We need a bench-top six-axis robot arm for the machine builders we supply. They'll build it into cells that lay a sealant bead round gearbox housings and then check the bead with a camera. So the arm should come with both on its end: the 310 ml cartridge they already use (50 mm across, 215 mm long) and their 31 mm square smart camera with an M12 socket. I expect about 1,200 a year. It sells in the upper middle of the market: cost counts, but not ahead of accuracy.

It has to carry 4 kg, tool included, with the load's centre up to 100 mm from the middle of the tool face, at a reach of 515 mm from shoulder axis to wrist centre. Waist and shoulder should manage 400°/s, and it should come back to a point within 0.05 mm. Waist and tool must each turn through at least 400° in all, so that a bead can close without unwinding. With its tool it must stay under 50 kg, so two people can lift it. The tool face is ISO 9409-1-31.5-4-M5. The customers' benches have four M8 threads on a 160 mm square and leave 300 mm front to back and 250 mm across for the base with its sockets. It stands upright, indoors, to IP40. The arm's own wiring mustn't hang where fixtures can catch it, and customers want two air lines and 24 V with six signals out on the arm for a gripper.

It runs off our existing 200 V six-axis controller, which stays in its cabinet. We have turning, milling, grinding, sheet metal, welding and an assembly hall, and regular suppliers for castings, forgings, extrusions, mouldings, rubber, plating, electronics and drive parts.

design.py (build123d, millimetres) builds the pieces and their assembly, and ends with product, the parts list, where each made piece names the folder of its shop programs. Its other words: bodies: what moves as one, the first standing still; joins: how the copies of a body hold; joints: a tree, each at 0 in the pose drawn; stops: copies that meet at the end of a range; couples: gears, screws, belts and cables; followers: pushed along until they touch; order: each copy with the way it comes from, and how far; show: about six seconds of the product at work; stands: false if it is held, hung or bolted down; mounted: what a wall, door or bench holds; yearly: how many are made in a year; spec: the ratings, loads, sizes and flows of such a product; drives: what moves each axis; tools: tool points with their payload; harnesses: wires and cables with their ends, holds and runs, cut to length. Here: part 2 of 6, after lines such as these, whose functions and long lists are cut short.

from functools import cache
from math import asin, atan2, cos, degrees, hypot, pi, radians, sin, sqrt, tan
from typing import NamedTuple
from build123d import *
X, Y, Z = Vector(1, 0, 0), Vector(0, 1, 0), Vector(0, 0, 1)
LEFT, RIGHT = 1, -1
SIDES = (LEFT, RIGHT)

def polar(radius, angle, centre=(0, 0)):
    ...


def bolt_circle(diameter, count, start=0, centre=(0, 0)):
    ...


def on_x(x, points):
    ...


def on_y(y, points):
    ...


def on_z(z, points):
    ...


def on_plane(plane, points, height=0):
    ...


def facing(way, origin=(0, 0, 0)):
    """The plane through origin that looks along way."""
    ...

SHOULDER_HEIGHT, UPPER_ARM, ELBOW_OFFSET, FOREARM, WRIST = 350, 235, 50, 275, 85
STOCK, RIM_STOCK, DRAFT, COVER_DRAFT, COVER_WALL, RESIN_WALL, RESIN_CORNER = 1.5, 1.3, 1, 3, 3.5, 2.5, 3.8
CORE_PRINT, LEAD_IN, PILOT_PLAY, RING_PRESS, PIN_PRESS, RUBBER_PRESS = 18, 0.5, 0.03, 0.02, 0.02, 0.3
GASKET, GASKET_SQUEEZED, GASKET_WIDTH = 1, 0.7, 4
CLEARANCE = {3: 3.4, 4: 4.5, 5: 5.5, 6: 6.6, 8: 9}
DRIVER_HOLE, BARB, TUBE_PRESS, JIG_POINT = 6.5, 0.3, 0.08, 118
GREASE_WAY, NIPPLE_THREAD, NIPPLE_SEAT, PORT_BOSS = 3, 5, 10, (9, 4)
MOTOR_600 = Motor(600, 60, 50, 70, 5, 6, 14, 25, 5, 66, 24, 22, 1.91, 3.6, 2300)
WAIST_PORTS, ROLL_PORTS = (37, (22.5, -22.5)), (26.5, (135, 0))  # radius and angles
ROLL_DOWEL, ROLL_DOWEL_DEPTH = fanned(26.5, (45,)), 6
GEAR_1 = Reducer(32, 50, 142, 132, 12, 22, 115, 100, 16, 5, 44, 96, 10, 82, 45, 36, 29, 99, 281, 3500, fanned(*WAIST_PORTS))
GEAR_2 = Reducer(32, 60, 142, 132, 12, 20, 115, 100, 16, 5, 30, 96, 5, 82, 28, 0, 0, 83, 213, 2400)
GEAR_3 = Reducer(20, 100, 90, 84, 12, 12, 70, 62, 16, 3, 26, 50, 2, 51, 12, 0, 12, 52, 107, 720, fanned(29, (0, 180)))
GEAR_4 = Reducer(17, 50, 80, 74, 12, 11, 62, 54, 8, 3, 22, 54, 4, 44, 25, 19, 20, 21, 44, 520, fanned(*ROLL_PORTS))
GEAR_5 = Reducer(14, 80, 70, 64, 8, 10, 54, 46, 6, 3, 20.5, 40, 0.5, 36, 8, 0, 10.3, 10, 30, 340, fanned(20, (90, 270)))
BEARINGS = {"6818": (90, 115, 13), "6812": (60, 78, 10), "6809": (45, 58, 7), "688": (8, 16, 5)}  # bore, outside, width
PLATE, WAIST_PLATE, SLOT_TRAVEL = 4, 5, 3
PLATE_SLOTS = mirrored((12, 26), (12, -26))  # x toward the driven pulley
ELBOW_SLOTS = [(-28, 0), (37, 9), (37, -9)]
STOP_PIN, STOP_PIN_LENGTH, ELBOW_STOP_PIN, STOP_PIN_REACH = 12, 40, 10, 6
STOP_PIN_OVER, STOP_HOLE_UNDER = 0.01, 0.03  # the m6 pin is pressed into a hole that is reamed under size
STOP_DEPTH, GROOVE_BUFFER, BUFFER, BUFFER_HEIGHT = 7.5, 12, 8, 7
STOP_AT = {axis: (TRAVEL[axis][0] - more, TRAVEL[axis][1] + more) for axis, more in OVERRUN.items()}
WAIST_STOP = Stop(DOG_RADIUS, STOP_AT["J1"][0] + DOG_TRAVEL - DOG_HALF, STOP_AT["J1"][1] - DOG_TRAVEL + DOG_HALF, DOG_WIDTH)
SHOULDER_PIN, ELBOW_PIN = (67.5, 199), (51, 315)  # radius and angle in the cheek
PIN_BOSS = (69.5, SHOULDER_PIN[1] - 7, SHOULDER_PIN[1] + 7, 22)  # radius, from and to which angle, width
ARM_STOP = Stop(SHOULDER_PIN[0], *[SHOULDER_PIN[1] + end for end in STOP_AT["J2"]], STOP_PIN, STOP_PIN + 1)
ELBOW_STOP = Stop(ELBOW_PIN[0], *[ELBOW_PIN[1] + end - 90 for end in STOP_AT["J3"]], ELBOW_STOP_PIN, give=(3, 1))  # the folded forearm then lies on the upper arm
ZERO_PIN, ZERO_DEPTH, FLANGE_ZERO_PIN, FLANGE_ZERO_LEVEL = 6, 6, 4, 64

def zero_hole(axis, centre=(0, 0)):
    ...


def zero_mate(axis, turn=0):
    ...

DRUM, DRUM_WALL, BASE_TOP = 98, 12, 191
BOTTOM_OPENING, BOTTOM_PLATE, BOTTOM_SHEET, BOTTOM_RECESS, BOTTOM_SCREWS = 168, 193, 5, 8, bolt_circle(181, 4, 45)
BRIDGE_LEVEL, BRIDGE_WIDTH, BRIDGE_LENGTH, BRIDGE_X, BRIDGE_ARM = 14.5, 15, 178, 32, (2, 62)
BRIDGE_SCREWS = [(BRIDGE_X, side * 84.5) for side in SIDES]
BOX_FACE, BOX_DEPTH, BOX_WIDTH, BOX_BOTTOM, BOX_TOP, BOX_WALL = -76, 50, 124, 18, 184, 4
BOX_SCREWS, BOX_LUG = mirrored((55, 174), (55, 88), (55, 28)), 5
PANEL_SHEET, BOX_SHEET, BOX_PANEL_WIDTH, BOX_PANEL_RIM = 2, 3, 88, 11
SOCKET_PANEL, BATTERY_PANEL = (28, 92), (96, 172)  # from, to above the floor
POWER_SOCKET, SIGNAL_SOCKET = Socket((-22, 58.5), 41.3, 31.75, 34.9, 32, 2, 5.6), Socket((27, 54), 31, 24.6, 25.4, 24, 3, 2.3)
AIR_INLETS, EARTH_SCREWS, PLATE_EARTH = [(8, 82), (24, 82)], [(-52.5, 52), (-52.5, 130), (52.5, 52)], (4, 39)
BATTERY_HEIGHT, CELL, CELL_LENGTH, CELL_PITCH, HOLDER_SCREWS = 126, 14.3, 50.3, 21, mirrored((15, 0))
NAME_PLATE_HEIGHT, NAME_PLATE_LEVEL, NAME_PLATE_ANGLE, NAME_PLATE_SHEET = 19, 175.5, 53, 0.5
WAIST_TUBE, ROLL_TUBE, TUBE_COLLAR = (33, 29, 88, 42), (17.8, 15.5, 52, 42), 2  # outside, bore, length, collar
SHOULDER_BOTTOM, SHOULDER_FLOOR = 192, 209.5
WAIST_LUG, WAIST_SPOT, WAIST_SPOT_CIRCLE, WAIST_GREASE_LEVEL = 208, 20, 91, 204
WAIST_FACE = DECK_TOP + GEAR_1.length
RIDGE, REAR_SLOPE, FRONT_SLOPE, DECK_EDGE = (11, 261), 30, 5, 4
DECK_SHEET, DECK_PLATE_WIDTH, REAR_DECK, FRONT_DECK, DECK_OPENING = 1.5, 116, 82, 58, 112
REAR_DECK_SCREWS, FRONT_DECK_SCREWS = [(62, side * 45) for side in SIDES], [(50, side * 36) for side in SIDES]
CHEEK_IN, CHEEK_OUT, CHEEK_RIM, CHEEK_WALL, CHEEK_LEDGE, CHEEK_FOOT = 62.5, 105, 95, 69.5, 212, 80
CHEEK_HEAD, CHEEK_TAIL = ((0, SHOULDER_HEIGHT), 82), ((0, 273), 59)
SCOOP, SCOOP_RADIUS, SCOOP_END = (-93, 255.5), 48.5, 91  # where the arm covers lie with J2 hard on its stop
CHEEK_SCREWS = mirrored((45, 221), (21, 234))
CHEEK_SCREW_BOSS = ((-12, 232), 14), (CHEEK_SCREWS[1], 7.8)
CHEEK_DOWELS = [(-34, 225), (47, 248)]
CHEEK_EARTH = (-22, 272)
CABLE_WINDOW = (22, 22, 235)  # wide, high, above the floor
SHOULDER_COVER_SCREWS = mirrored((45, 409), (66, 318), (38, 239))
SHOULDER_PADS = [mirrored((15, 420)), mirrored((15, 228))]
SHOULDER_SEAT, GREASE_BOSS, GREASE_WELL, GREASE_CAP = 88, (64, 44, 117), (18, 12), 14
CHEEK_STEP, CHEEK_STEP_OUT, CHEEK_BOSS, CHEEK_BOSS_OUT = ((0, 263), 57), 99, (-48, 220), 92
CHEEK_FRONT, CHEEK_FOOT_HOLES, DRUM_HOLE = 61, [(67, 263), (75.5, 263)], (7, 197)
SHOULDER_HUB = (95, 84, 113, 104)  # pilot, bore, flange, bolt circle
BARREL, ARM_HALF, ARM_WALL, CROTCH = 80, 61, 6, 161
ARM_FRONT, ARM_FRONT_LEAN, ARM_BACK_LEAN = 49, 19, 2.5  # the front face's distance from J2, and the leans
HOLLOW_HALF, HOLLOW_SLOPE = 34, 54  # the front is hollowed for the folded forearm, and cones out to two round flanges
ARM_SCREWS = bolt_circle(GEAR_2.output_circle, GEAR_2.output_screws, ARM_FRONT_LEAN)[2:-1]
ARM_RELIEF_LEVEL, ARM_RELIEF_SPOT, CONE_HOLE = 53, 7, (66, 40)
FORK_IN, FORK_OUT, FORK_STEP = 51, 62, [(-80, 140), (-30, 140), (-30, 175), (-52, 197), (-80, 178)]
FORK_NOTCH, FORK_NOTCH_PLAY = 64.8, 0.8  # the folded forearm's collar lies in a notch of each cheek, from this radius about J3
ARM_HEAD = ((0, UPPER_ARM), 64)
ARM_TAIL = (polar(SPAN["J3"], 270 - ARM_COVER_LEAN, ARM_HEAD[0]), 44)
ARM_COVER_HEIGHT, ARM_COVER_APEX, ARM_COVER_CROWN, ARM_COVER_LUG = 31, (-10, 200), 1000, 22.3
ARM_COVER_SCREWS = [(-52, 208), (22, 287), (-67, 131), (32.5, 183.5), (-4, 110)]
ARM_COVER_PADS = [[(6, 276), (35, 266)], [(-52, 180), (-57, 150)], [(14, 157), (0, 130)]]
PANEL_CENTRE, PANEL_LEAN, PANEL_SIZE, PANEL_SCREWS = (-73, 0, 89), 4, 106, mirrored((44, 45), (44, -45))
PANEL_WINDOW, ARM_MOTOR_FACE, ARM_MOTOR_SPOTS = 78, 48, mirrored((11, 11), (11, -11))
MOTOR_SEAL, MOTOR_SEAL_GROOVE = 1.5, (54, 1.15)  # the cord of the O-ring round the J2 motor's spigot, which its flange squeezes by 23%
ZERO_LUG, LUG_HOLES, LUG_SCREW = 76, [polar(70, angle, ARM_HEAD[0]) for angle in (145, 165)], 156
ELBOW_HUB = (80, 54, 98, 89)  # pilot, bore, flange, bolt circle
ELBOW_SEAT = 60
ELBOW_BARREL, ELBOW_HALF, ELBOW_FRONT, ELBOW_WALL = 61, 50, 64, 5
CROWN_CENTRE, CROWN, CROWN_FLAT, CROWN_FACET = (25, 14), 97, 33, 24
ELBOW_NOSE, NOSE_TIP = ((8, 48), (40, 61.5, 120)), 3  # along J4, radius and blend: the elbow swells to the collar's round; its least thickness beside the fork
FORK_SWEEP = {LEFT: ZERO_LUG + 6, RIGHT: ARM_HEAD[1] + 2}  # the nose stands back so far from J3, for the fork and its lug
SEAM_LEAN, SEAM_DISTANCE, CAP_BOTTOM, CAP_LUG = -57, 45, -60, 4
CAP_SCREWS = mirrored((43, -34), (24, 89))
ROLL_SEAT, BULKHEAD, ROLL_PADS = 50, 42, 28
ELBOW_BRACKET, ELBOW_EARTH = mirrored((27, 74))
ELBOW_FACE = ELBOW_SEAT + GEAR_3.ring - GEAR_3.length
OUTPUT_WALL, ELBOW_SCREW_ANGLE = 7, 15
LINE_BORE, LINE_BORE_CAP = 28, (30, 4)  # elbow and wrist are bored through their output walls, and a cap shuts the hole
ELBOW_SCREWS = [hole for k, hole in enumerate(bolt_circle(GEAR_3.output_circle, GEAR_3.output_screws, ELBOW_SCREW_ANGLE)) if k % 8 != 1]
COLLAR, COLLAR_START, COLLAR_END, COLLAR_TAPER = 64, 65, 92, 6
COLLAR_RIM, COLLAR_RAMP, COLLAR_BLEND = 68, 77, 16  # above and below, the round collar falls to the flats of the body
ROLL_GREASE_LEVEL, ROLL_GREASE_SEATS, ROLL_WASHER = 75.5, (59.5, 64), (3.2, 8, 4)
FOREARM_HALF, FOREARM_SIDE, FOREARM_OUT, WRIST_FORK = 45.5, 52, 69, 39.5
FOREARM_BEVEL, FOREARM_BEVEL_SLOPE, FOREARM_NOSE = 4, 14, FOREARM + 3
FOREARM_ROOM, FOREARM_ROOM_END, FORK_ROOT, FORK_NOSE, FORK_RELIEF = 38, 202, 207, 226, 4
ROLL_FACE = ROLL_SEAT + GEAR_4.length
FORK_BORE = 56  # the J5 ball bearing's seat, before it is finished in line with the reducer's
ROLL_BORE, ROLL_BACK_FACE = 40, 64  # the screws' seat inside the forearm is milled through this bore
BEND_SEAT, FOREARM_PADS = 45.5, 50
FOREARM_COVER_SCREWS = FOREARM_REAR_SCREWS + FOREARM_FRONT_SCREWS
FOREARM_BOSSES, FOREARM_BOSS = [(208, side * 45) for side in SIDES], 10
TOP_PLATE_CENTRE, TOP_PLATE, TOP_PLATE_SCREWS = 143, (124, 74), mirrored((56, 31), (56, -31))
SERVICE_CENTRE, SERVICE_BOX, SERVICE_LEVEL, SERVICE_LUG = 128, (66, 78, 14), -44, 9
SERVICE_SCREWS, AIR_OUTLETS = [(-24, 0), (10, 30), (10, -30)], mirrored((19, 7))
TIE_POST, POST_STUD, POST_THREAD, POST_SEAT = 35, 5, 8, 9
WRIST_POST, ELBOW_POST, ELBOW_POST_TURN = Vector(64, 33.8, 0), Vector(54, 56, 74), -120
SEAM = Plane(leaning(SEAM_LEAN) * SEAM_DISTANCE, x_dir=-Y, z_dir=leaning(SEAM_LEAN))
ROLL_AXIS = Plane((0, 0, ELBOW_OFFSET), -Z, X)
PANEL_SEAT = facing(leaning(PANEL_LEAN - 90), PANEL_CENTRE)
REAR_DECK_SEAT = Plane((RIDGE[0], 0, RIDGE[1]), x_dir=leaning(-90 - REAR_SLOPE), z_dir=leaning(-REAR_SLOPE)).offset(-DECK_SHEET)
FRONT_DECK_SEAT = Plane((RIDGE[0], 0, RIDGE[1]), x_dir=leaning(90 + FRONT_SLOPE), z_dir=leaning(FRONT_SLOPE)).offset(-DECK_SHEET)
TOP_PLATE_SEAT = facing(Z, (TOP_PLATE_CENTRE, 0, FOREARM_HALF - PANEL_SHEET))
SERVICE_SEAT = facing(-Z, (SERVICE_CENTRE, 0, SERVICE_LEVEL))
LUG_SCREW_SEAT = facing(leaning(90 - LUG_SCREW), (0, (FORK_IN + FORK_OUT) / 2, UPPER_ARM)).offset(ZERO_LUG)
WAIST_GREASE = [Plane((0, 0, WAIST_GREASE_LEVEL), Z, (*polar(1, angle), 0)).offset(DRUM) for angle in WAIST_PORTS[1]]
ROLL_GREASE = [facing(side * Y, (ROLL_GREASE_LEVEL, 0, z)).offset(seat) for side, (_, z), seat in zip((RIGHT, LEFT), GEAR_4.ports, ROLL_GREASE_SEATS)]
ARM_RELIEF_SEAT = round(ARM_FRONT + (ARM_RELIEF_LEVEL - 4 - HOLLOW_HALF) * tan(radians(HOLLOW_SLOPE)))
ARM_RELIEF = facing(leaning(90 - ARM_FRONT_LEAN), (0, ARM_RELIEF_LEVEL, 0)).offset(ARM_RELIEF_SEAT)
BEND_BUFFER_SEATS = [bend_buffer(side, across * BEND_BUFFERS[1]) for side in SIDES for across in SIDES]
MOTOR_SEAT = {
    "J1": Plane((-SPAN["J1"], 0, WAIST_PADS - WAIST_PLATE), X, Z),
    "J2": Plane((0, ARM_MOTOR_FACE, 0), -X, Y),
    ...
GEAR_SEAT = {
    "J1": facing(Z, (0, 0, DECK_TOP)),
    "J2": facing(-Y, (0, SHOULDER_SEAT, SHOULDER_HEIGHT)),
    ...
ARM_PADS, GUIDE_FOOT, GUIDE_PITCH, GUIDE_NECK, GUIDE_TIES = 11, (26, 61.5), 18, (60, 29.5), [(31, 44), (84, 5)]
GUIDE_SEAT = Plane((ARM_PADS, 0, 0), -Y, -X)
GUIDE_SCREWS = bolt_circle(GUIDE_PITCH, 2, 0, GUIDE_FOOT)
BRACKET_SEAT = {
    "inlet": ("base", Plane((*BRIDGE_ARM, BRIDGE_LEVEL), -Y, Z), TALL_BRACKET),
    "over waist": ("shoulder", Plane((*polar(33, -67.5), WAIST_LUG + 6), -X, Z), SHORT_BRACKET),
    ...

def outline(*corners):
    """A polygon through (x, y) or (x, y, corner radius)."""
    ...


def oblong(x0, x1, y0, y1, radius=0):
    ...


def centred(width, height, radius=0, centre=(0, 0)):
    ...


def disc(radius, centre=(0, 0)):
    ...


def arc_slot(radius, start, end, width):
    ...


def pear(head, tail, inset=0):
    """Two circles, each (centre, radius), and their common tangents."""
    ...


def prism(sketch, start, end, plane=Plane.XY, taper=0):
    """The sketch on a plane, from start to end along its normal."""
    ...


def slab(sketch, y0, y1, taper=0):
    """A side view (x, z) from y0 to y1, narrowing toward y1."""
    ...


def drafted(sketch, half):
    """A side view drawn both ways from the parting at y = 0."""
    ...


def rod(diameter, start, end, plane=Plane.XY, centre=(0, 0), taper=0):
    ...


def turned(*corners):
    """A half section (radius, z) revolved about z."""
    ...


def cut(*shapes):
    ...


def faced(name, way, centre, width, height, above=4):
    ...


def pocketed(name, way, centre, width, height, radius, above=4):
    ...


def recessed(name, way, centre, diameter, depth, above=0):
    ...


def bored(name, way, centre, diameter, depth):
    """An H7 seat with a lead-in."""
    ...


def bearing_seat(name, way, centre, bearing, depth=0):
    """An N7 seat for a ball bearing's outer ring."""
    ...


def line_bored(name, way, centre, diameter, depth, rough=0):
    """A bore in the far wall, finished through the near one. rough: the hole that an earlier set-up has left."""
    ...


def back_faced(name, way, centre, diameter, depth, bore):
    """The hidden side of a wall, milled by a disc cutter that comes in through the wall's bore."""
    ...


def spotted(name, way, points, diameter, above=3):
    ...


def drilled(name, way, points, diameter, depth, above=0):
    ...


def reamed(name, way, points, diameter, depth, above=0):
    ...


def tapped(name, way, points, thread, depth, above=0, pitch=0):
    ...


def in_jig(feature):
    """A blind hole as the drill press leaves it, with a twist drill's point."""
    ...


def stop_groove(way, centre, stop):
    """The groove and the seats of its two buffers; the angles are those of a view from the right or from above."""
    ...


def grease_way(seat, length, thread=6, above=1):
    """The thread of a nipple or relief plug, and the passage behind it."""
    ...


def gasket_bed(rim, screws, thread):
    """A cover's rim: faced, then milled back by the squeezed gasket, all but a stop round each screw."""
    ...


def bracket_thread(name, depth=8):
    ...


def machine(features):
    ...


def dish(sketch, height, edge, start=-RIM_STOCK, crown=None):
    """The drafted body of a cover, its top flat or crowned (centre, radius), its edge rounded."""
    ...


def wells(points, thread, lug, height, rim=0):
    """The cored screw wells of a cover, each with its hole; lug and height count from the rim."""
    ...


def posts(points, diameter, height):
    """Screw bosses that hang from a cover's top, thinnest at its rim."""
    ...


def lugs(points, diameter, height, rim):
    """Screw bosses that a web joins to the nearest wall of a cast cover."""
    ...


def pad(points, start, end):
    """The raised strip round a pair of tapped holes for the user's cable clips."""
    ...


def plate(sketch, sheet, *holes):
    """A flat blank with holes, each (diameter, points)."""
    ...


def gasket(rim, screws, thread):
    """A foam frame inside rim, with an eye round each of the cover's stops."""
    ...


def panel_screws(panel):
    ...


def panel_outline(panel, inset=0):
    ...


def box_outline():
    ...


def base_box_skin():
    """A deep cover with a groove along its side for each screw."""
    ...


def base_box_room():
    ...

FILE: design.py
BASE_BOX_CUTS = [
    *gasket_bed(box_outline(), BOX_SCREWS, 4),
    drilled("screws", -Z, on_z(0, BOX_SCREWS), CLEARANCE[4], BOX_LUG + 2, GASKET),
    pocketed("panels", Z, (0, (SOCKET_PANEL[0] + BATTERY_PANEL[1]) / 2, BOX_DEPTH), BOX_PANEL_WIDTH + 1, BATTERY_PANEL[1] - SOCKET_PANEL[0] + 1, 5.1, BOX_SHEET + 0.5),
    spotted("screw heads", Z, on_z(BOX_LUG, BOX_SCREWS), 8),
    tapped("panels", Z, on_z(BOX_DEPTH, panel_screws(SOCKET_PANEL) + panel_screws(BATTERY_PANEL)), 4, 7.5),
]


@cache
def make_base_box():
    with BuildPart() as part:
        add(base_box_skin())
        cut(base_box_room())
        machine(BASE_BOX_CUTS)
    return part.part


@cache
def make_box_gasket():
    return gasket(box_outline(), BOX_SCREWS, 4)


SOCKET_THREADS = [(socket.centre[0] + x, socket.centre[1] + y) for socket in (POWER_SOCKET, SIGNAL_SOCKET) for x, y in socket.screws]
CONNECTOR_PLATE_CUTS = [tapped("sockets", Z, on_z(BOX_SHEET, SOCKET_THREADS), 3, BOX_SHEET + 1.5), tapped("earth", Z, on_z(BOX_SHEET, [PLATE_EARTH]), 4, BOX_SHEET + 2)]
BATTERY_COVER_CUTS = [tapped("battery holder", Z, on_z(BOX_SHEET, [(x, y + BATTERY_HEIGHT) for x, y in HOLDER_SCREWS]), 3, BOX_SHEET + 1.5)]
CABLE_BRIDGE_CUTS = [tapped("cable bracket", Z, on_z(PLATE, [BRIDGE_ARM]), 4, PLATE + 2)]


@cache
def make_connector_plate():
    sockets = [(socket.back + 0.4, [socket.centre]) for socket in (POWER_SOCKET, SIGNAL_SOCKET)]
    with BuildPart() as part:
        add(plate(panel_outline(SOCKET_PANEL), BOX_SHEET, (CLEARANCE[4], panel_screws(SOCKET_PANEL)), *sockets, (8.2, AIR_INLETS)))
        machine(CONNECTOR_PLATE_CUTS)
    return part.part


@cache
def make_battery_cover():
    with BuildPart() as part:
        add(plate(panel_outline(BATTERY_PANEL), BOX_SHEET, (CLEARANCE[4], panel_screws(BATTERY_PANEL))))
        machine(BATTERY_COVER_CUTS)
    return part.part


@cache
def make_bottom_plate():
    return plate(disc(BOTTOM_PLATE / 2), BOTTOM_SHEET, (CLEARANCE[4], BOTTOM_SCREWS))


@cache
def make_cable_bridge():
    """It holds the harness in the base, so that the bottom plate is a plain cover"""
    (x, y), half = BRIDGE_ARM, BRIDGE_WIDTH / 2
    with BuildPart() as part:
        add(plate(centred(BRIDGE_WIDTH, BRIDGE_LENGTH, 7, (BRIDGE_X, 0)) + oblong(x - half, BRIDGE_X, y - half, y + half, 3), PLATE, (CLEARANCE[4], BRIDGE_SCREWS)))
        machine(CABLE_BRIDGE_CUTS)
    return part.part


@cache
def make_name_plate():
    """A blank plate, rolled to the drum."""
    with BuildPart() as part:
        revolve(Plane.YZ * oblong(-NAME_PLATE_HEIGHT / 2, NAME_PLATE_HEIGHT / 2, 0, NAME_PLATE_SHEET), Axis((0, 0, NAME_PLATE_SHEET + DRUM), -Y), NAME_PLATE_ANGLE)
    return part.part


# ================================================================ shoulder
def deck_profile(bottom, drop=0, reach=DRUM + 4):
    """The side view under the deck, which falls both ways from its ridge."""
    x, z = RIDGE[0], RIDGE[1] - drop
    rear, front = z - (x + reach) * tan(radians(REAR_SLOPE)), z - (reach - x) * tan(radians(FRONT_SLOPE))
    return outline((-reach, bottom), (reach, bottom), (reach, front), (x, z), (-reach, rear))


def shoulder_drum():
    with BuildPart() as part:
        add(rod(2 * DRUM, 180, 270) & drafted(deck_profile(SHOULDER_BOTTOM - 3), DRUM + 1))
        fillet([edge for edge in part.edges().filter_by(GeomType.ELLIPSE) if edge.center().Z > SHOULDER_BOTTOM], DECK_EDGE)
    return part.part


@cache
def shoulder_skin():
    """The turning drum with its left cheek, stepped on the right for the other cheek."""
    root, tip, top = GREASE_BOSS
    step = -CHEEK_IN - STOCK
    with BuildPart() as part:
        add(slab(pear(CHEEK_HEAD, CHEEK_TAIL), CHEEK_IN, CHEEK_OUT - 1, 2))
        fillet(part.edges().group_by(Axis.Y)[-1], 6)
        add(facing(Y, (0, 0, SHOULDER_HEIGHT)) * turned((0, CHEEK_OUT - 2), (root / 2, CHEEK_OUT - 2), (tip / 2, top, 5), (0, top)))
        add(slab(outline((-60, 205), (CHEEK_FRONT, 205), (CHEEK_FRONT, 300), (-58, 300), (-52, 240, 40)), CHEEK_IN, CHEEK_FOOT, 2))
        for (centre, radius), out in ((CHEEK_STEP, CHEEK_STEP_OUT), ((CHEEK_BOSS, 7), CHEEK_BOSS_OUT)):
            add(facing(Y, on_y(0, [centre])[0]) * turned((0, CHEEK_IN + 1), (radius, CHEEK_IN + 1), (radius - 1.2, out, 1.5), (0, out)))
        add(shoulder_drum())
        cut(prism(outline((step, CHEEK_LEDGE + 2), (step, 280), (-110, 280), (-110, CHEEK_LEDGE + 0.5)), -DRUM, DRUM, Plane.YZ))
    return part.part


@cache
def shoulder_room():
    """The core: cable room, reducer well, and the beds of the deck plates"""
    wide, high, level = CABLE_WINDOW
    with BuildPart() as part:
        add(rod(2 * (DRUM - DRUM_WALL), SHOULDER_FLOOR, 270) & slab(deck_profile(170, 9), -50, 56))
        add(rod(DECK_OPENING, SHOULDER_FLOOR, RIDGE[1] + CORE_PRINT))
        for seat, length in ((REAR_DECK_SEAT, REAR_DECK), (FRONT_DECK_SEAT, FRONT_DECK)):
            add(prism(oblong(-8, length + 0.5, -DECK_PLATE_WIDTH / 2 - 0.5, DECK_PLATE_WIDTH / 2 + 0.5, 5), 0, 8, seat))
        add(slab(centred(wide, high, 6, (0, level)), -40, -CHEEK_IN - CORE_PRINT))
        add(slab(disc(GEAR_2.outside / 2 - 0.5, CHEEK_HEAD[0]), 40, SHOULDER_SEAT - STOCK))
        add(slab(disc(GEAR_2.pilot / 2 - STOCK, CHEEK_HEAD[0]), 50, SHOULDER_SEAT + 8))
        add(slab(disc(CHEEK_TAIL[1] - 16, CHEEK_TAIL[0]) & oblong(-28, 60, 200, 271), CHEEK_IN + 7, CHEEK_OUT - 9))
        add(slab(oblong(-12, 22, 234, 242, 3), 50, 80))
        add(slab(disc(SCOOP_RADIUS, SCOOP), 40, SCOOP_END))
        cut(rod(14, -8, 0, BRACKET_SEAT["over waist"][1], (2, 0)))
    return part.part


SHOULDER_CUTS = [  # seats of both reducers, and the joint with the right cheek
    faced("underside", -Z, (0, 0, SHOULDER_BOTTOM), 2 * DRUM + 4, 2 * DRUM + 4),
    bored("J1 output", -Z, (0, 0, SHOULDER_BOTTOM), GEAR_1.output, WAIST_FACE - SHOULDER_BOTTOM),
    bored("cable tube", -Z, (0, 0, WAIST_FACE), WAIST_TUBE[0], SHOULDER_FLOOR - WAIST_FACE + 1),
    drilled("J1 output", -Z, on_z(WAIST_FACE, GEAR_1.output_holes), CLEARANCE[5], SHOULDER_FLOOR - WAIST_FACE + 0.5),
    drilled("grease ports", -Z, on_z(WAIST_FACE, GEAR_1.ports), GREASE_WAY, WAIST_GREASE_LEVEL - WAIST_FACE + 2),
    *stop_groove(-Z, (0, 0, SHOULDER_BOTTOM), WAIST_STOP),
    reamed("J1 zero", -Z, on_z(SHOULDER_BOTTOM, [zero_mate("J1")]), ZERO_PIN, 63),
    spotted("J1 output screws", Z, on_z(WAIST_LUG, bolt_circle(WAIST_SPOT_CIRCLE, GEAR_1.output_screws, 180 / GEAR_1.output_screws)), WAIST_SPOT, 7),
    pocketed("step for the cheek", -Y, (0, -CHEEK_IN, CHEEK_LEDGE + 30), 180, 60, 10, DRUM - CHEEK_IN),
    tapped("cheek", -Y, on_y(-CHEEK_IN, CHEEK_SCREWS), 6, 15),
    reamed("cheek dowels", -Y, on_y(-CHEEK_IN, CHEEK_DOWELS), 5, 6),
    recessed("reducer well", -Y, (0, CHEEK_IN, SHOULDER_HEIGHT), GEAR_2.outside + 2, SHOULDER_SEAT - CHEEK_IN),
    bored("reducer pilot", -Y, GEAR_SEAT["J2"].origin, GEAR_2.pilot, GEAR_2.pilot_height + 1),
    tapped("reducer", -Y, on_plane(GEAR_SEAT["J2"], GEAR_2.ring_holes), 5, 11.5),
    spotted("grease nipple", Y, on_y(GREASE_BOSS[2] - GREASE_WELL[1], [CHEEK_HEAD[0]]), *GREASE_WELL),
    tapped("grease nipple", Y, on_y(GREASE_BOSS[2] - GREASE_WELL[1], [CHEEK_HEAD[0]]), 10, 11),
    tapped("cable clips", Y, on_y(CHEEK_OUT - 1, SHOULDER_PADS[0] + SHOULDER_PADS[1]), 4, 7),
    tapped("cable clips", Y, on_y(CHEEK_BOSS_OUT, [CHEEK_BOSS]), 4, 7),
    tapped("cable clips", Y, on_y(DRUM, [DRUM_HOLE]), 3, 6),
    reamed("J2 zero", Y, on_y(CHEEK_OUT - 1, [zero_hole("J2", CHEEK_HEAD[0])]), ZERO_PIN, CHEEK_OUT - CHEEK_IN),
    tapped("transport bracket", X, on_x(CHEEK_FRONT, CHEEK_FOOT_HOLES), 4, 8),
    *[feature for seat in WAIST_GREASE for feature in grease_way(seat, DRUM - WAIST_PORTS[0] + 2)],
    tapped("rear deck plate", REAR_DECK_SEAT.z_dir, on_plane(REAR_DECK_SEAT, REAR_DECK_SCREWS), 4, 9),
    tapped("front deck plate", FRONT_DECK_SEAT.z_dir, on_plane(FRONT_DECK_SEAT, FRONT_DECK_SCREWS), 4, 9),
    bracket_thread("over waist"),
]


@cache
def make_shoulder():
    with BuildPart() as part:
        add(shoulder_skin())
        cut(shoulder_room())
        machine(SHOULDER_CUTS)
    return part.part


def deck_plate(length, screws):
    half = DECK_PLATE_WIDTH / 2
    return plate(outline((0.7, -half), (length, -half, 5), (length, half, 5), (0.7, half)), DECK_SHEET, (CLEARANCE[4], screws))


@cache
def make_rear_deck_plate():
    return deck_plate(REAR_DECK, REAR_DECK_SCREWS)


@cache
def make_front_deck_plate():
    return deck_plate(FRONT_DECK, FRONT_DECK_SCREWS)


@cache
def right_cheek_skin():
    """Drawn lying: x and y are the shoulder's x and z, z points away from its middle plane."""
    with BuildPart() as part:
        add(prism(pear(CHEEK_HEAD, CHEEK_TAIL), CHEEK_IN - STOCK, CHEEK_RIM + STOCK, taper=1.5))
        add(prism(outline((-68, CHEEK_LEDGE + 0.5, 2), (CHEEK_FRONT, CHEEK_LEDGE + 0.5, 2), (CHEEK_FRONT, 296), (-46, 296), (-46, 250)), CHEEK_IN - STOCK, CHEEK_FOOT, taper=1.5))
        add(prism(pear(*CHEEK_SCREW_BOSS), CHEEK_FOOT - 1, CHEEK_BOSS_OUT, taper=3))
    return part.part


@cache
def right_cheek_room():
    wide, high, level = CABLE_WINDOW
    top = CHEEK_RIM + STOCK
    with BuildPart() as part:
        add(prism(pear(CHEEK_HEAD, CHEEK_TAIL, 6), -top - 1, -CHEEK_WALL - 1, taper=2).mirror(Plane.XY))
        fillet(part.edges().group_by(Axis.Z)[0], 2)
        cut(*[rod(15, CHEEK_WALL, top + 2, centre=screw, taper=2) for screw in SHOULDER_COVER_SCREWS])
        cut(rod(2 * SCOOP_RADIUS + 15, CHEEK_WALL, top + 2, centre=SCOOP, taper=2))
        cut(Pos(*CHEEK_HEAD[0]) * prism(arc_slot(*PIN_BOSS), CHEEK_WALL, top + 2, taper=2))
        add(prism(disc(STOP_PIN / 2 - 1, polar(*SHOULDER_PIN, CHEEK_HEAD[0])), -top - 3, STOCK - CHEEK_IN, taper=1.5).mirror(Plane.XY))
        for opening in (disc(SHOULDER_HUB[0] / 2 - STOCK, CHEEK_HEAD[0]), centred(wide, high, 6, (0, level))):
            add(prism(opening, -CHEEK_WALL - 3, STOCK - CHEEK_IN, taper=2).mirror(Plane.XY))
    return part.part


RIGHT_CHEEK_CUTS = [  # joint face, hub seat and rim
    faced("inner face", -Z, (0, 322, CHEEK_IN), 170, 226),
    recessed("scoop", -Z, (*SCOOP, CHEEK_IN), 2 * SCOOP_RADIUS, SCOOP_END - CHEEK_IN),
    drilled("screws", -Z, on_z(CHEEK_IN, CHEEK_SCREWS), CLEARANCE[6], 10),
    reamed("dowels", -Z, on_z(CHEEK_IN, CHEEK_DOWELS), 5, 4.5),
    reamed("stop pin", -Z, on_z(CHEEK_IN, [polar(*SHOULDER_PIN, CHEEK_HEAD[0])]), STOP_PIN - STOP_HOLE_UNDER, CHEEK_RIM - CHEEK_IN + 0.5),
    faced("rim", Z, (0, 322, CHEEK_RIM), 170, 226),
    recessed("hub flange", Z, (*CHEEK_HEAD[0], CHEEK_WALL + 2), SHOULDER_HUB[2] + 3, 2),
    bored("hub", Z, (*CHEEK_HEAD[0], CHEEK_WALL), SHOULDER_HUB[0], CHEEK_WALL - CHEEK_IN + 0.5),
    tapped("hub", Z, on_z(CHEEK_WALL, bolt_circle(SHOULDER_HUB[3], 6, 0, CHEEK_HEAD[0])), 4, 8.5),
    spotted("screw heads", Z, on_z(CHEEK_WALL, CHEEK_SCREWS), 11, CHEEK_BOSS_OUT - CHEEK_WALL + 1),
    spotted("cable bracket", Z, [Plane.XZ.to_local_coords(BRACKET_SEAT["cheek"][1].origin)], 26),
    tapped("cable bracket", Z, [Plane.XZ.to_local_coords(BRACKET_SEAT["cheek"][1].origin)], 4, 8.5),
    spotted("earth", Z, on_z(CHEEK_WALL, [CHEEK_EARTH]), 26),
    tapped("earth", Z, on_z(CHEEK_WALL, [CHEEK_EARTH]), 4, 8.5),
    tapped("cover", Z, on_z(CHEEK_RIM, SHOULDER_COVER_SCREWS), 4, 9),
    tapped("transport bracket", X, on_x(CHEEK_FRONT, [hole[::-1] for hole in CHEEK_FOOT_HOLES]), 4, 5.5),
]


@cache
def make_right_cheek():
    with BuildPart() as part:
        add(right_cheek_skin())
        cut(right_cheek_room())
        machine(RIGHT_CHEEK_CUTS)
    return part.part


SHOULDER_COVER_HEIGHT, SHOULDER_COVER_LUG = CHEEK_OUT - CHEEK_RIM, 4.5


@cache
def shoulder_cover_skin():
    with BuildPart() as part:
        add(dish(pear(CHEEK_HEAD, CHEEK_TAIL, 1), SHOULDER_COVER_HEIGHT, 3))
        for points in SHOULDER_PADS:
            add(pad(points, SHOULDER_COVER_HEIGHT - 2, SHOULDER_COVER_HEIGHT + 1))
        cut(*wells(SHOULDER_COVER_SCREWS, 4, SHOULDER_COVER_LUG, SHOULDER_COVER_HEIGHT + 1))
    return part.part


@cache
def shoulder_cover_room():
    with BuildPart() as part:
        add(dish(pear(CHEEK_HEAD, CHEEK_TAIL, 5), SHOULDER_COVER_HEIGHT - COVER_WALL, 2, -3))
        cut(*lugs(SHOULDER_COVER_SCREWS, 13, SHOULDER_COVER_HEIGHT, pear(CHEEK_HEAD, CHEEK_TAIL)))
    return part.part


SHOULDER_COVER_CUTS = [
    *gasket_bed(pear(CHEEK_HEAD, CHEEK_TAIL, 1), SHOULDER_COVER_SCREWS, 4),
    tapped("cable clips", Z, on_z(SHOULDER_COVER_HEIGHT + 1, SHOULDER_PADS[0] + SHOULDER_PADS[1]), 4, 6),
]


@cache
def make_shoulder_cover():
    with BuildPart() as part:
        add(shoulder_cover_skin())
        cut(shoulder_cover_room())
        machine(SHOULDER_COVER_CUTS)
    return part.part


@cache
def make_shoulder_gasket():
    return gasket(pear(CHEEK_HEAD, CHEEK_TAIL, 1.3), SHOULDER_COVER_SCREWS, 4)


# ================================================================ upper arm
def arm_profile(inset=0):
    """The side view of the body: a barrel, and a back and a front that lean toward each other."""
    radius, top = BARREL - inset, CROTCH - inset
    lean, back = radians(ARM_FRONT_LEAN), radians(ARM_BACK_LEAN)
    front = [((ARM_FRONT - inset - z * sin(lean)) / cos(lean), z) for z in (top, -BARREL)]
    chin = polar(radius, ARM_FRONT_LEAN - 90 + degrees(asin((ARM_FRONT - inset) / radius)))
    nape = ((top * sin(back) - radius) / cos(back), top)
    with BuildSketch() as sketch:
        Circle(radius)
        add(outline(polar(radius, 180 - ARM_BACK_LEAN), (radius, 0), (radius, top), nape))
        add(outline(*front, (2 * BARREL, -BARREL), (2 * BARREL, top)), mode=Mode.SUBTRACT)
        for corner, rounding in ((chin, 40), (front[0], 30), (nape, 16)):
            fillet(sketch.vertices().sort_by_distance((*corner, 0))[0], rounding - inset)
    return sketch.sketch


def arm_flange(side, radius, end, inset=0):
    """The round flange that a cone joins to the hollow front."""
    slope = radians(HOLLOW_SLOPE)
    cone = [(r, HOLLOW_HALF + inset / sin(slope) + (r - ARM_FRONT) / tan(slope)) for r in (ARM_FRONT - inset - 2, radius)]
    return facing(side * Y) * turned((0, cone[0][1]), *cone, (radius - 0.2, end), (0, end)).rotate(Axis.Z, 180)


@cache
def upper_arm_skin():
    """The box body and the two cheeks of its fork; the left one has a lug for the zeroing pin."""
    centre = ARM_HEAD[0]
    lug = disc(ZERO_LUG, centre) & outline(polar(50, 110, centre), polar(110, 135, centre), polar(110, 190, centre), polar(55, 225, centre))
    with BuildPart() as part:
        add(drafted(arm_profile(), ARM_HALF))
        fillet(part.edges().group_by(Axis.Y)[0] + part.edges().group_by(Axis.Y)[-1], 2)
        for side in SIDES:
            add(arm_flange(side, BARREL - 2, ARM_HALF - 0.5))
            add(slab(pear(ARM_HEAD, ARM_TAIL, -0.5), side * FORK_IN, side * (FORK_OUT + STOCK), 2))
        add(slab(lug, FORK_IN, FORK_OUT + STOCK, 2))
        add(slab(pear(ARM_HEAD, ARM_TAIL) & outline(*FORK_STEP), FORK_IN + 1, FORK_IN - 0.5))
        cut(fork_notch())
    return part.part


def collar_taper(start, end, inset=0):
    """The cone about the J4 axis, between two stations of the forearm; its seam lies underneath."""
    corners = [(COLLAR - inset + (x - COLLAR_START) * tan(radians(COLLAR_TAPER)), x) for x in (start, end)]
    return Plane((0, 0, 0), -Z, X) * turned((0, start), *corners, (0, end))


def fork_notch():
    folded_up = Pos(0, 0, UPPER_ARM) * Rot(0, STOP_AT["J3"][1] - 90, 0) * Pos(0, 0, ELBOW_OFFSET)
    return folded_up * collar_taper(ROLL_SEAT, COLLAR_END, -FORK_NOTCH_PLAY) - slab(disc(FORK_NOTCH, ARM_HEAD[0]), -BARREL, BARREL)


@cache
def upper_arm_room():
    """The core: room for the J2 and J3 motors, and the ways of the cables"""
    half, out = ARM_HALF - ARM_WALL, FORK_OUT + CORE_PRINT
    with BuildPart() as part:
        add(slab(arm_profile(ARM_WALL), -half, half))
        fillet(part.edges().group_by(Axis.Y)[0] + part.edges().group_by(Axis.Y)[-1], 3)
        add([arm_flange(side, 60, half - 1, ARM_WALL) for side in SIDES])
        cut(slab(disc(64) + disc(10, zero_mate("J2")), ARM_MOTOR_FACE - STOCK, out), slab(disc(64), -46, -out), slab(disc(BARREL), -49, -out))
        cut(prism(centred(130, PANEL_SIZE + 8), -7, 10, PANEL_SEAT))
        cut(rod(15, -24, 0, BRACKET_SEAT["arm"][1], (1, 0)), prism(centred(GUIDE_PITCH + 15, 15, 7, GUIDE_FOOT), -21, 0, GUIDE_SEAT))
        add(slab(disc(BEARINGS["6818"][1] / 2 - 4), -45.5, -out))
        add(slab(disc(MOTOR_600.pilot / 2 - STOCK), 0, out))
        add(prism(centred(PANEL_WINDOW, PANEL_WINDOW, 8), -12, CORE_PRINT, PANEL_SEAT))
        add(prism(centred(42 + SLOT_TRAVEL, 42, 4) + oblong(-7, 7, -29, 0, 2), -14, CORE_PRINT, MOTOR_SEAT["J3"]))
        add(slab(disc(20, ARM_TAIL[0]), 40, out))
        add(slab(disc(GEAR_3.output / 2 + 1, ARM_HEAD[0]), -out, out))
        add(slab(disc(ELBOW_HUB[0] / 2 - STOCK, ARM_HEAD[0]), 0, out))
    return part.part

UPPER_ARM_CUTS = [  # seats for J2 and J3, and the faces under the covers
    faced("right cover face", -Y, (-6, -FORK_OUT, 192), 150, 224),
    recessed("bearing shoulder", -Y, (0, -ARM_HALF, 0), BEARINGS["6818"][1] - 4, 15.5),
    bearing_seat("J2 bearing", -Y, (0, -ARM_HALF, 0), "6818"),
    *stop_groove(-Y, (0, -ARM_HALF, 0), ARM_STOP),
    tapped("cable clip", -Y, on_y(-ARM_HALF, [polar(*CONE_HOLE)]), 4, 17),
    spotted("J2 motor face", -Y, on_y(ARM_MOTOR_FACE, ARM_MOTOR_SPOTS), MOTOR_600.pilot),
    recessed("O-ring seat", -Y, MOTOR_SEAT["J2"].origin, *MOTOR_SEAL_GROOVE, STOCK),
    line_bored("J2 motor pilot", -Y, MOTOR_SEAT["J2"].origin, MOTOR_600.pilot, ARM_HALF - ARM_MOTOR_FACE + 1),
    spotted("J2 output screws", -Y, on_y(ARM_MOTOR_FACE, ARM_SCREWS), 10),
    recessed("J3 output", -Y, (0, -FORK_OUT, UPPER_ARM), GEAR_3.output + 5, 12),
    bored("J3 reducer", -Y, (0, -FORK_OUT, UPPER_ARM), GEAR_3.outside, FORK_OUT - ELBOW_SEAT),
    tapped("J3 reducer", -Y, on_plane(GEAR_SEAT["J3"], GEAR_3.ring_holes, GEAR_3.ring), 3, 10),
    tapped("J3 motor plate, through", -Y, on_plane(MOTOR_SEAT["J3"], ELBOW_SLOTS[:1]), 4, 8.5),
    tapped("J3 motor plate, blind", -Y, on_plane(MOTOR_SEAT["J3"], ELBOW_SLOTS[1:]), 4, 7.5),
    tapped("right cover", -Y, on_y(-FORK_OUT, ARM_COVER_SCREWS), 4, 12.5),
    faced("left cover face", Y, (-6, FORK_OUT, 192), 150, 224),
    bored("J2 output", Y, (0, ARM_HALF, 0), GEAR_2.output, ARM_HALF - SHOULDER_SEAT + GEAR_2.length),
    drilled("J2 output", Y, on_y(SHOULDER_SEAT - GEAR_2.length, ARM_SCREWS), CLEARANCE[5], 12),
    tapped("J2 motor", Y, on_y(SHOULDER_SEAT - GEAR_2.length, MOTOR_600.holes), 5, 13.5),
    bored("elbow hub", Y, (0, FORK_OUT, UPPER_ARM), ELBOW_HUB[0], 12),
    tapped("elbow hub", Y, on_y(FORK_OUT, bolt_circle(ELBOW_HUB[3], 4, 30, ARM_HEAD[0])), 4, 7.5),
    tapped("left cover", Y, on_y(FORK_OUT, ARM_COVER_SCREWS), 4, 12.5),
    bracket_thread("fork"),
    reamed("J2 zero", Y, on_y(ARM_HALF, [zero_mate("J2")]), ZERO_PIN, ZERO_DEPTH),
    reamed("J3 zero", Y, on_y(FORK_OUT, [zero_hole("J3", ARM_HEAD[0])]), ZERO_PIN, 12),
    reamed("stop pin", Y, on_y(FORK_OUT, [polar(*ELBOW_PIN, ARM_HEAD[0])]), ELBOW_STOP_PIN - PIN_PRESS, 12),
    tapped("lug", Y, on_y(FORK_OUT, LUG_HOLES), 4, 12.5),
    tapped("lug screw", LUG_SCREW_SEAT.z_dir, [LUG_SCREW_SEAT.origin], 4, 9.5),
    pocketed("back panel", PANEL_SEAT.z_dir, PANEL_CENTRE, PANEL_SIZE + 2, PANEL_SIZE + 2, 6, 11),
    tapped("back panel", PANEL_SEAT.z_dir, on_plane(PANEL_SEAT, PANEL_SCREWS), 4, 8.5),
    tapped("cable guide", GUIDE_SEAT.z_dir, on_plane(GUIDE_SEAT, GUIDE_SCREWS), 4, 8),
    bracket_thread("arm"),
    spotted("grease point", ARM_RELIEF.z_dir, [ARM_RELIEF.origin], ARM_RELIEF_SPOT, BARREL - ARM_RELIEF_SEAT),
    *grease_way(ARM_RELIEF, ARM_RELIEF_SEAT - MOTOR_600.pilot / 2 + 1, 5),
]


@cache
def make_upper_arm():
    with BuildPart() as part:
        add(upper_arm_skin())
        cut(upper_arm_room())
        machine(UPPER_ARM_CUTS)
    return part.part


def handed(points, side):
    """A side view's points as they lie on the cover of that side, seen from outside."""
    return [(x, -side * z) for x, z in points]


def for_side(shape, side):
    return shape.mirror(Plane.XZ) if side == LEFT else shape


def pad_height(points):
    sag = min(hypot(x - ARM_COVER_APEX[0], z - ARM_COVER_APEX[1]) for x, z in points) ** 2 / (2 * ARM_COVER_CROWN)
    return round(ARM_COVER_HEIGHT - sag + 0.8, 1)


@cache
def arm_cover_skin(side):
    with BuildPart() as part:
        add(dish(pear(ARM_HEAD, ARM_TAIL), ARM_COVER_HEIGHT, 4, crown=(ARM_COVER_APEX, ARM_COVER_CROWN)))
        for points in ARM_COVER_PADS:
            add(pad(points, ARM_COVER_HEIGHT - 6, pad_height(points)))
        cut(*wells(ARM_COVER_SCREWS, 4, ARM_COVER_LUG, ARM_COVER_HEIGHT + 1))
    return for_side(part.part, side)


@cache
def arm_cover_room(side):
    with BuildPart() as part:
        add(dish(pear(ARM_HEAD, ARM_TAIL, COVER_WALL), ARM_COVER_HEIGHT - COVER_WALL, 2, -3, (ARM_COVER_APEX, ARM_COVER_CROWN)))
        cut(*posts(ARM_COVER_SCREWS[:1], 11, ARM_COVER_HEIGHT), *lugs(ARM_COVER_SCREWS[1:], 10.5, ARM_COVER_HEIGHT, pear(ARM_HEAD, ARM_TAIL)))
    return for_side(part.part, side)


def arm_cover_cuts(side):
    return [
        *gasket_bed(for_side(pear(ARM_HEAD, ARM_TAIL), side), handed(ARM_COVER_SCREWS, side), 4),
        tapped("cable clips", Z, on_z(ARM_COVER_HEIGHT + 1, handed(sum(ARM_COVER_PADS, []), side)), 4, 9.5),
    ]


@cache
def arm_cover(side):
    with BuildPart() as part:
        add(arm_cover_skin(side))
        cut(arm_cover_room(side))
        machine(arm_cover_cuts(side))
    return part.part


def make_left_arm_cover():
    return arm_cover(LEFT)


def make_right_arm_cover():
    return arm_cover(RIGHT)


@cache
def make_arm_gasket():
    return gasket(pear(ARM_HEAD, ARM_TAIL, 0.3), ARM_COVER_SCREWS, 4)


@cache
def make_back_panel():
    return plate(centred(PANEL_SIZE, PANEL_SIZE, 5), PANEL_SHEET, (CLEARANCE[4], PANEL_SCREWS))


# ================================================================ elbow
def elbow_crown(inset=0):
    """The faceted back that runs over the elbow and curves down its cap."""
    top, half = CROWN - inset, CROWN_FLAT - 0.4 * inset
    wide = half + CROWN_FACET
    section = outline((-wide, 0), (wide, 0), (wide, top - CROWN_FACET - 4), (half, top - 2, 16 - inset), (0, top, 200), (-half, top - 2, 16 - inset), (-wide, top - CROWN_FACET - 4))
    plane = Plane((CROWN_CENTRE[0], 0, CROWN_CENTRE[1]), Y, X)
    with BuildPart() as part:
        revolve(plane * section, Axis(plane.origin, -Y), 180)
        extrude(plane * section, ELBOW_FRONT)
        extrude(plane * oblong(-wide, wide, -top, 0), ELBOW_FRONT)
    return part.part


def elbow_nose():
    """The round front that runs on into the forearm's collar, relieved at each side for the upper arm's fork."""
    (start, waist), (knee, radius, blend), end = *ELBOW_NOSE, ELBOW_FRONT + 2.7
    with BuildPart() as part:
        add(ROLL_AXIS * turned((0, start), (waist, start), (radius, knee, blend), (COLLAR, end), (0, end)))
        add(drafted(oblong(0, end - 0.2, -CROWN, 2 * CROWN), COLLAR + 1), mode=Mode.INTERSECT)
        for side, sweep in FORK_SWEEP.items():
            cut(facing(side * Y) * turned((0, ELBOW_HALF), (sweep, ELBOW_HALF, 1.5), (sweep + 1, COLLAR + 2), (0, COLLAR + 2)).rotate(Axis.Z, 180))
            foot = sqrt(sweep**2 - (ELBOW_FRONT - NOSE_TIP) ** 2)
            cut(slab(oblong(0, CROWN, -CROWN, foot), side * ELBOW_HALF, side * (COLLAR + 2), -COVER_DRAFT))
    return part.part


@cache
def elbow_skin():
    under_seam = [SEAM.from_local_coords((0, y, z)) for y, z in ((-80, 2.8), (-80, -130), (150, -130), (150, 2.8))]
    knee, end = ELBOW_NOSE[1][0], ELBOW_FRONT + 3  # between these the crown's corners fall to the collar's round
    brow = ROLL_AXIS * turned((COLLAR + 3, knee), (CROWN, knee), (CROWN, end), (COLLAR - 0.5, end))
    with BuildPart() as part:
        add(drafted(outline((ELBOW_FRONT + 2.5, -6), (ELBOW_FRONT + 2.5, 120), (-76, 120), (-76, -9), (-49, -35)), ELBOW_HALF) & elbow_crown())
        add(drafted(disc(ELBOW_BARREL), ELBOW_HALF))
        add(drafted(outline(*[(p.X, p.Z) for p in under_seam]), ELBOW_HALF + 1), mode=Mode.INTERSECT)
        cut(brow & prism(centred(2 * CROWN, 2 * CROWN), ELBOW_OFFSET, 2 * CROWN))
        add(elbow_nose())
    return part.part


ROLL_MOTOR_SCREWS = PLATE_SLOTS[::2]
ROLL_BOSSES = on_plane(MOTOR_SEAT["J4"], ROLL_MOTOR_SCREWS, PLATE) + on_x(ROLL_PADS, [ELBOW_BRACKET, ELBOW_EARTH])


@cache
def elbow_room():
    """The core: room for the J4 motor and belt behind the reducer's bulkhead"""
    half, roll = ELBOW_HALF - ELBOW_WALL, facing(X, (0, 0, ELBOW_OFFSET))
    with BuildPart() as part:
        add(slab(outline((60, 0), (60, 120), (-80, 120), (-80, 2), (-46, -30)), -half, half) & elbow_crown(ELBOW_WALL))
        add(slab(disc(ELBOW_BARREL - ELBOW_WALL), -half, half))
        split(bisect_by=Plane.YZ.offset(BULKHEAD), keep=Keep.BOTTOM)
        split(bisect_by=SEAM.offset(CORE_PRINT), keep=Keep.BOTTOM)
        cut(slab(disc(41), OUTPUT_WALL + STOCK - ELBOW_FACE, -ELBOW_HALF), slab(disc(44) + arc_slot(*ELBOW_STOP.track, 36) + pear(((0, 0), 8), (zero_mate("J3", -90), 8)), 37, ELBOW_HALF))
        cut(*[rod(13, ROLL_PADS - STOCK, BULKHEAD + 1, Plane.YZ, (boss.Y, boss.Z)) for boss in ROLL_BOSSES])
        cut(*[rod(14, -12, CORE_PRINT + 1, SEAM, screw) for screw in CAP_SCREWS])
        add(slab(disc(BEARINGS["6812"][1] / 2 - 4), 0, ELBOW_HALF + CORE_PRINT) & slab(centred(90, 90), 36, 80))
        add(rod(GEAR_4.pilot - 2 * STOCK, BULKHEAD - 1, ELBOW_FRONT, roll))
        add(rod(GEAR_4.outside, ROLL_SEAT + STOCK, ELBOW_FRONT + CORE_PRINT, roll))
    return part.part


ELBOW_CUTS = [  # seats for J3 and J4, and the face under the cap
    recessed("bearing shoulder", Y, (0, ELBOW_HALF, 0), BEARINGS["6812"][1] - 4, 14),
    bearing_seat("J3 bearing", Y, (0, ELBOW_HALF, 0), "6812"),
    spotted("J3 output screws", Y, on_y(OUTPUT_WALL - ELBOW_FACE, ELBOW_SCREWS), 8),
    *stop_groove(Y, (0, ELBOW_HALF, 0), ELBOW_STOP),
    reamed("J3 zero", Y, on_y(ELBOW_HALF, [zero_mate("J3", -90)]), ZERO_PIN, ZERO_DEPTH),
    spotted("tie post", Y, [ELBOW_POST], POST_SEAT, 6),
    tapped("tie post", Y, [ELBOW_POST], 4, POST_STUD + 1.5),
    line_bored("J3 datum", Y, (0, OUTPUT_WALL + STOCK - ELBOW_FACE, 0), LINE_BORE, 13.5),
    bored("J3 output", -Y, (0, -ELBOW_HALF, 0), GEAR_3.output, ELBOW_HALF - ELBOW_FACE),
    bored("sealing cap", -Y, (0, -ELBOW_FACE, 0), *LINE_BORE_CAP),
    drilled("J3 output", -Y, on_y(-ELBOW_FACE, ELBOW_SCREWS), CLEARANCE[3], 9),
    faced("front", X, (ELBOW_FRONT, 0, ELBOW_OFFSET), 2 * COLLAR + 4, 2 * COLLAR + 4),
    recessed("reducer well", X, (ELBOW_FRONT, 0, ELBOW_OFFSET), GEAR_4.outside + 3, ELBOW_FRONT - ROLL_SEAT),
    bored("reducer pilot", X, GEAR_SEAT["J4"].origin, GEAR_4.pilot, ROLL_SEAT - BULKHEAD + 0.5),
    tapped("reducer", X, on_plane(GEAR_SEAT["J4"], GEAR_4.ring_holes), 3, 6),
    reamed("J4 zero", X, on_x(ELBOW_FRONT, [zero_hole("J4", (0, ELBOW_OFFSET))]), ZERO_PIN, ELBOW_FRONT - BULKHEAD + 1),
    faced("cap seam", SEAM.z_dir, SEAM.from_local_coords((0, 24, 0)), 104, 170),
    tapped("cap", SEAM.z_dir, on_plane(SEAM, CAP_SCREWS), 3, 7.5),
    spotted("bosses", -X, ROLL_BOSSES, 14),
    tapped("bosses", -X, ROLL_BOSSES, 4, 9.5),
]


@cache
def make_elbow():
    with BuildPart() as part:
        add(elbow_skin())
        cut(elbow_room())
        machine(ELBOW_CUTS)
    return part.part


def cap_body(inset):
    """The crown beyond the seam, drawn with the seam on z = 0."""
    half = ELBOW_HALF - inset
    with BuildPart() as part:
        add(SEAM.location.inverse() * elbow_crown(inset))
        add(prism(oblong(-half, half, CAP_BOTTOM + inset, 130, 9 - inset), -inset, 60, taper=2), mode=Mode.INTERSECT)
        fillet([edge for edge in part.edges().filter_by(GeomType.ELLIPSE) if edge.center().Z > CAP_LUG], RESIN_CORNER - inset)
    return part.part


@cache
def elbow_cap_skin():
    return cap_body(0) - wells(CAP_SCREWS, 3, CAP_LUG, 50)


@cache
def elbow_cap_room():
    return cap_body(RESIN_WALL) - posts(CAP_SCREWS, 10.5, 50)


@cache
def make_elbow_cap():
    with BuildPart() as part:
        add(elbow_cap_skin())
        cut(elbow_cap_room())
    return part.part


# ================================================================ forearm
def forearm_profile(start, inset=0):
    half = FOREARM_HALF - inset
    with BuildSketch() as sketch:
        add(oblong(start, FOREARM_NOSE, -half, half))
        add(disc(half, (FOREARM_NOSE, 0)))
    return sketch.sketch


@cache
def forearm_skin():
    """The collar is round at the elbow; toward the covers only its sides stay round, between the flats and bevels of the body."""
    start, end, top, flat = COLLAR_START - 2.5, COLLAR_END + 2.5, COLLAR + 2, FOREARM_HALF - FOREARM_BEVEL + 0.5
    half = [(start, top), (COLLAR_RIM, top), (COLLAR_RAMP, flat, COLLAR_BLEND), (end, flat)]
    with BuildPart() as part:
        add(drafted(outline(*[(x, -z, *rest) for x, z, *rest in half], *half[::-1]), FOREARM_OUT))
        add(drafted(forearm_profile(COLLAR_START), WRIST_FORK + 1))
        for side in SIDES:
            add(slab(forearm_profile(COLLAR_START, 0.75), side * (WRIST_FORK + 1), side * (FOREARM_SIDE + STOCK), FOREARM_BEVEL_SLOPE))
        add(collar_taper(start - 1, FOREARM_NOSE + FOREARM_HALF + 1), mode=Mode.INTERSECT)
        for x, y in FOREARM_BOSSES:
            boss = pear(((x, y / 2), FOREARM_BOSS / 2 + 1), ((x, y), FOREARM_BOSS / 2))
            add(prism(boss, -COLLAR, COLLAR) & drafted(forearm_profile(COLLAR_END - 4), FOREARM_SIDE))
    return part.part


@cache
def forearm_room():
    """The core: room for the two wrist motors, and the gap of the fork."""
    with BuildPart() as part:
        add(prism(centred(2 * FOREARM_ROOM + 2, 2 * FOREARM_ROOM, 8), ROLL_FACE + OUTPUT_WALL + STOCK, FOREARM_ROOM_END, Plane.YZ))
        fillet(part.edges().group_by(Axis.X)[0], 3)
        add(rod(ROLL_BORE - 2 * STOCK, COLLAR_START - CORE_PRINT, COLLAR_END, Plane.YZ))
        add(prism(centred(TOP_PLATE[0] - 24, TOP_PLATE[1] - 10, 10), -10, CORE_PRINT, TOP_PLATE_SEAT))
        add(prism(oblong(-16, 22, -23, 23, 6), -10, CORE_PRINT, SERVICE_SEAT))
        for axis, side in (("J5", RIGHT), ("J6", LEFT)):
            x = MOTOR_SEAT[axis].origin.X
            add(slab(centred(45, 43, 3, (x, 0)) + centred(16, 30, 3, (x, 15)), side * 30, side * (FOREARM_SIDE + CORE_PRINT)))
        gap = outline((FORK_NOSE, 0, 10), (FORK_ROOT, -33, 10), (FORK_ROOT - FORK_RELIEF, -60), (FOREARM + 60, -60), (FOREARM + 60, 60), (FORK_ROOT - FORK_RELIEF, 60), (FORK_ROOT, 33, 10))
        add(slab(gap, -WRIST_FORK, WRIST_FORK))
    return part.part


FOREARM_CUTS = [  # seats for J4 and J5, motor beds and the faces under the covers
    faced("collar", -X, (COLLAR_START, 0, 0), 2 * COLLAR + 4, 2 * COLLAR + 4),
    bored("J4 output", -X, (COLLAR_START, 0, 0), GEAR_4.output, ROLL_FACE - COLLAR_START),
    recessed("tube's collar", -X, (ROLL_FACE, 0, 0), ROLL_TUBE[3] + 0.5, TUBE_COLLAR),
    recessed("cable tube", -X, (ROLL_FACE + TUBE_COLLAR, 0, 0), ROLL_BORE, OUTPUT_WALL),
    back_faced("J4 output screws", -X, (ROLL_FACE + OUTPUT_WALL, 0, 0), ROLL_BACK_FACE, 2 * STOCK, ROLL_BORE),
    reamed("J4 dowel", -X, on_x(ROLL_FACE, ROLL_DOWEL), 5, 10.2 - ROLL_DOWEL_DEPTH),
    drilled("J4 output", -X, on_x(ROLL_FACE, GEAR_4.output_holes), CLEARANCE[3], OUTPUT_WALL + 1),
    drilled("grease ports", -X, on_x(ROLL_FACE, GEAR_4.ports), GREASE_WAY, ROLL_GREASE_LEVEL - ROLL_FACE + 1),
    reamed("J4 zero", -X, on_x(COLLAR_START, [zero_mate("J4")]), ZERO_PIN, ZERO_DEPTH),
    tapped("cable bracket", -X, [BRACKET_SEAT["forearm"][1].origin - X * OUTPUT_WALL], 4, OUTPUT_WALL + 1.5),
    *[pocketed("cover face", side * Y, (COLLAR_END + 122, side * FOREARM_SIDE, 0), 244, 116, 10, 18) for side in SIDES],
    *[pocketed("motor plate", MOTOR_SEAT[axis].z_dir, MOTOR_SEAT[axis].origin, 48, 69, 6, 5) for axis in ("J5", "J6")],
    *[tapped("motor plate", MOTOR_SEAT[axis].z_dir, on_plane(MOTOR_SEAT[axis], PLATE_SLOTS), 4, 10.5) for axis in ("J5", "J6")],
    *[tapped("cover", side * Y, on_y(side * FOREARM_SIDE, FOREARM_COVER_SCREWS), 3, 7.5) for side in SIDES],
    recessed("J5 output", -Y, (FOREARM, -FOREARM_SIDE, 0), GEAR_5.output + 3, 13.5),
    bored("J5 reducer", -Y, (FOREARM, -FOREARM_SIDE, 0), GEAR_5.outside, FOREARM_SIDE - BEND_SEAT),
    tapped("J5 reducer", -Y, on_plane(GEAR_SEAT["J5"], GEAR_5.ring_holes, GEAR_5.ring), 3, 7.5),
    recessed("J5 bearing, rough", Y, (FOREARM, FOREARM_SIDE, 0), FORK_BORE, 13.5),
    recessed("bearing's lead-in", Y, (FOREARM, FOREARM_SIDE, 0), BEARINGS["6809"][1] + LEAD_IN, 1.5),
    line_bored("J5 bearing", -Y, (FOREARM, -BEND_SEAT, 0), BEARINGS["6809"][1] - RING_PRESS, BEND_SEAT + FOREARM_SIDE, FORK_BORE),
    reamed("J5 zero", Y, on_y(FOREARM_SIDE, [zero_hole("J5", (FOREARM, 0))]), ZERO_PIN, 13.5),
    *[spotted("grease point", seat.z_dir, [seat.origin], NIPPLE_SEAT, 6) for seat in ROLL_GREASE],
    pocketed("top plate", Z, TOP_PLATE_SEAT.origin, TOP_PLATE[0] + 1.5, TOP_PLATE[1] + 1.5, 6, 9),
    tapped("top plate", Z, on_plane(TOP_PLATE_SEAT, TOP_PLATE_SCREWS), 4, 8),
    pocketed("service box", -Z, SERVICE_SEAT.origin, SERVICE_BOX[0] + 2, SERVICE_BOX[1] + 2, 6),
    tapped("service box", -Z, on_plane(SERVICE_SEAT, SERVICE_SCREWS), 4, 8),
    *[tapped("cable clips", side * Z, on_z(side * FOREARM_HALF, FOREARM_BOSSES), 4, 7) for side in SIDES],
    drilled("driver's way to the J4 screws", X, on_x(FORK_NOSE, GEAR_4.output_holes), DRIVER_HOLE, FORK_NOSE - FOREARM_ROOM_END + 1),
    *[feature for seat, out, (y, _) in zip(ROLL_GREASE, ROLL_GREASE_SEATS, GEAR_4.ports) for feature in grease_way(seat, round(out - abs(y)) + 1)],
    *[in_jig(drilled("stop buffer", seat.z_dir, [seat.origin], BUFFER - 0.2, BUFFER_HEIGHT)) for seat in BEND_BUFFER_SEATS],
]


@cache
def make_forearm():
    with BuildPart() as part:
        add(forearm_skin())
        cut(forearm_room())
        machine(FOREARM_CUTS)
    return part.part


FOREARM_COVER_HEIGHT = FOREARM_OUT - FOREARM_SIDE - GASKET_SQUEEZED


def cover_taper(inset):
    return Pos(0, 0, -FOREARM_SIDE - GASKET_SQUEEZED) * collar_taper(COLLAR_START, FOREARM_NOSE + FOREARM_HALF, inset)
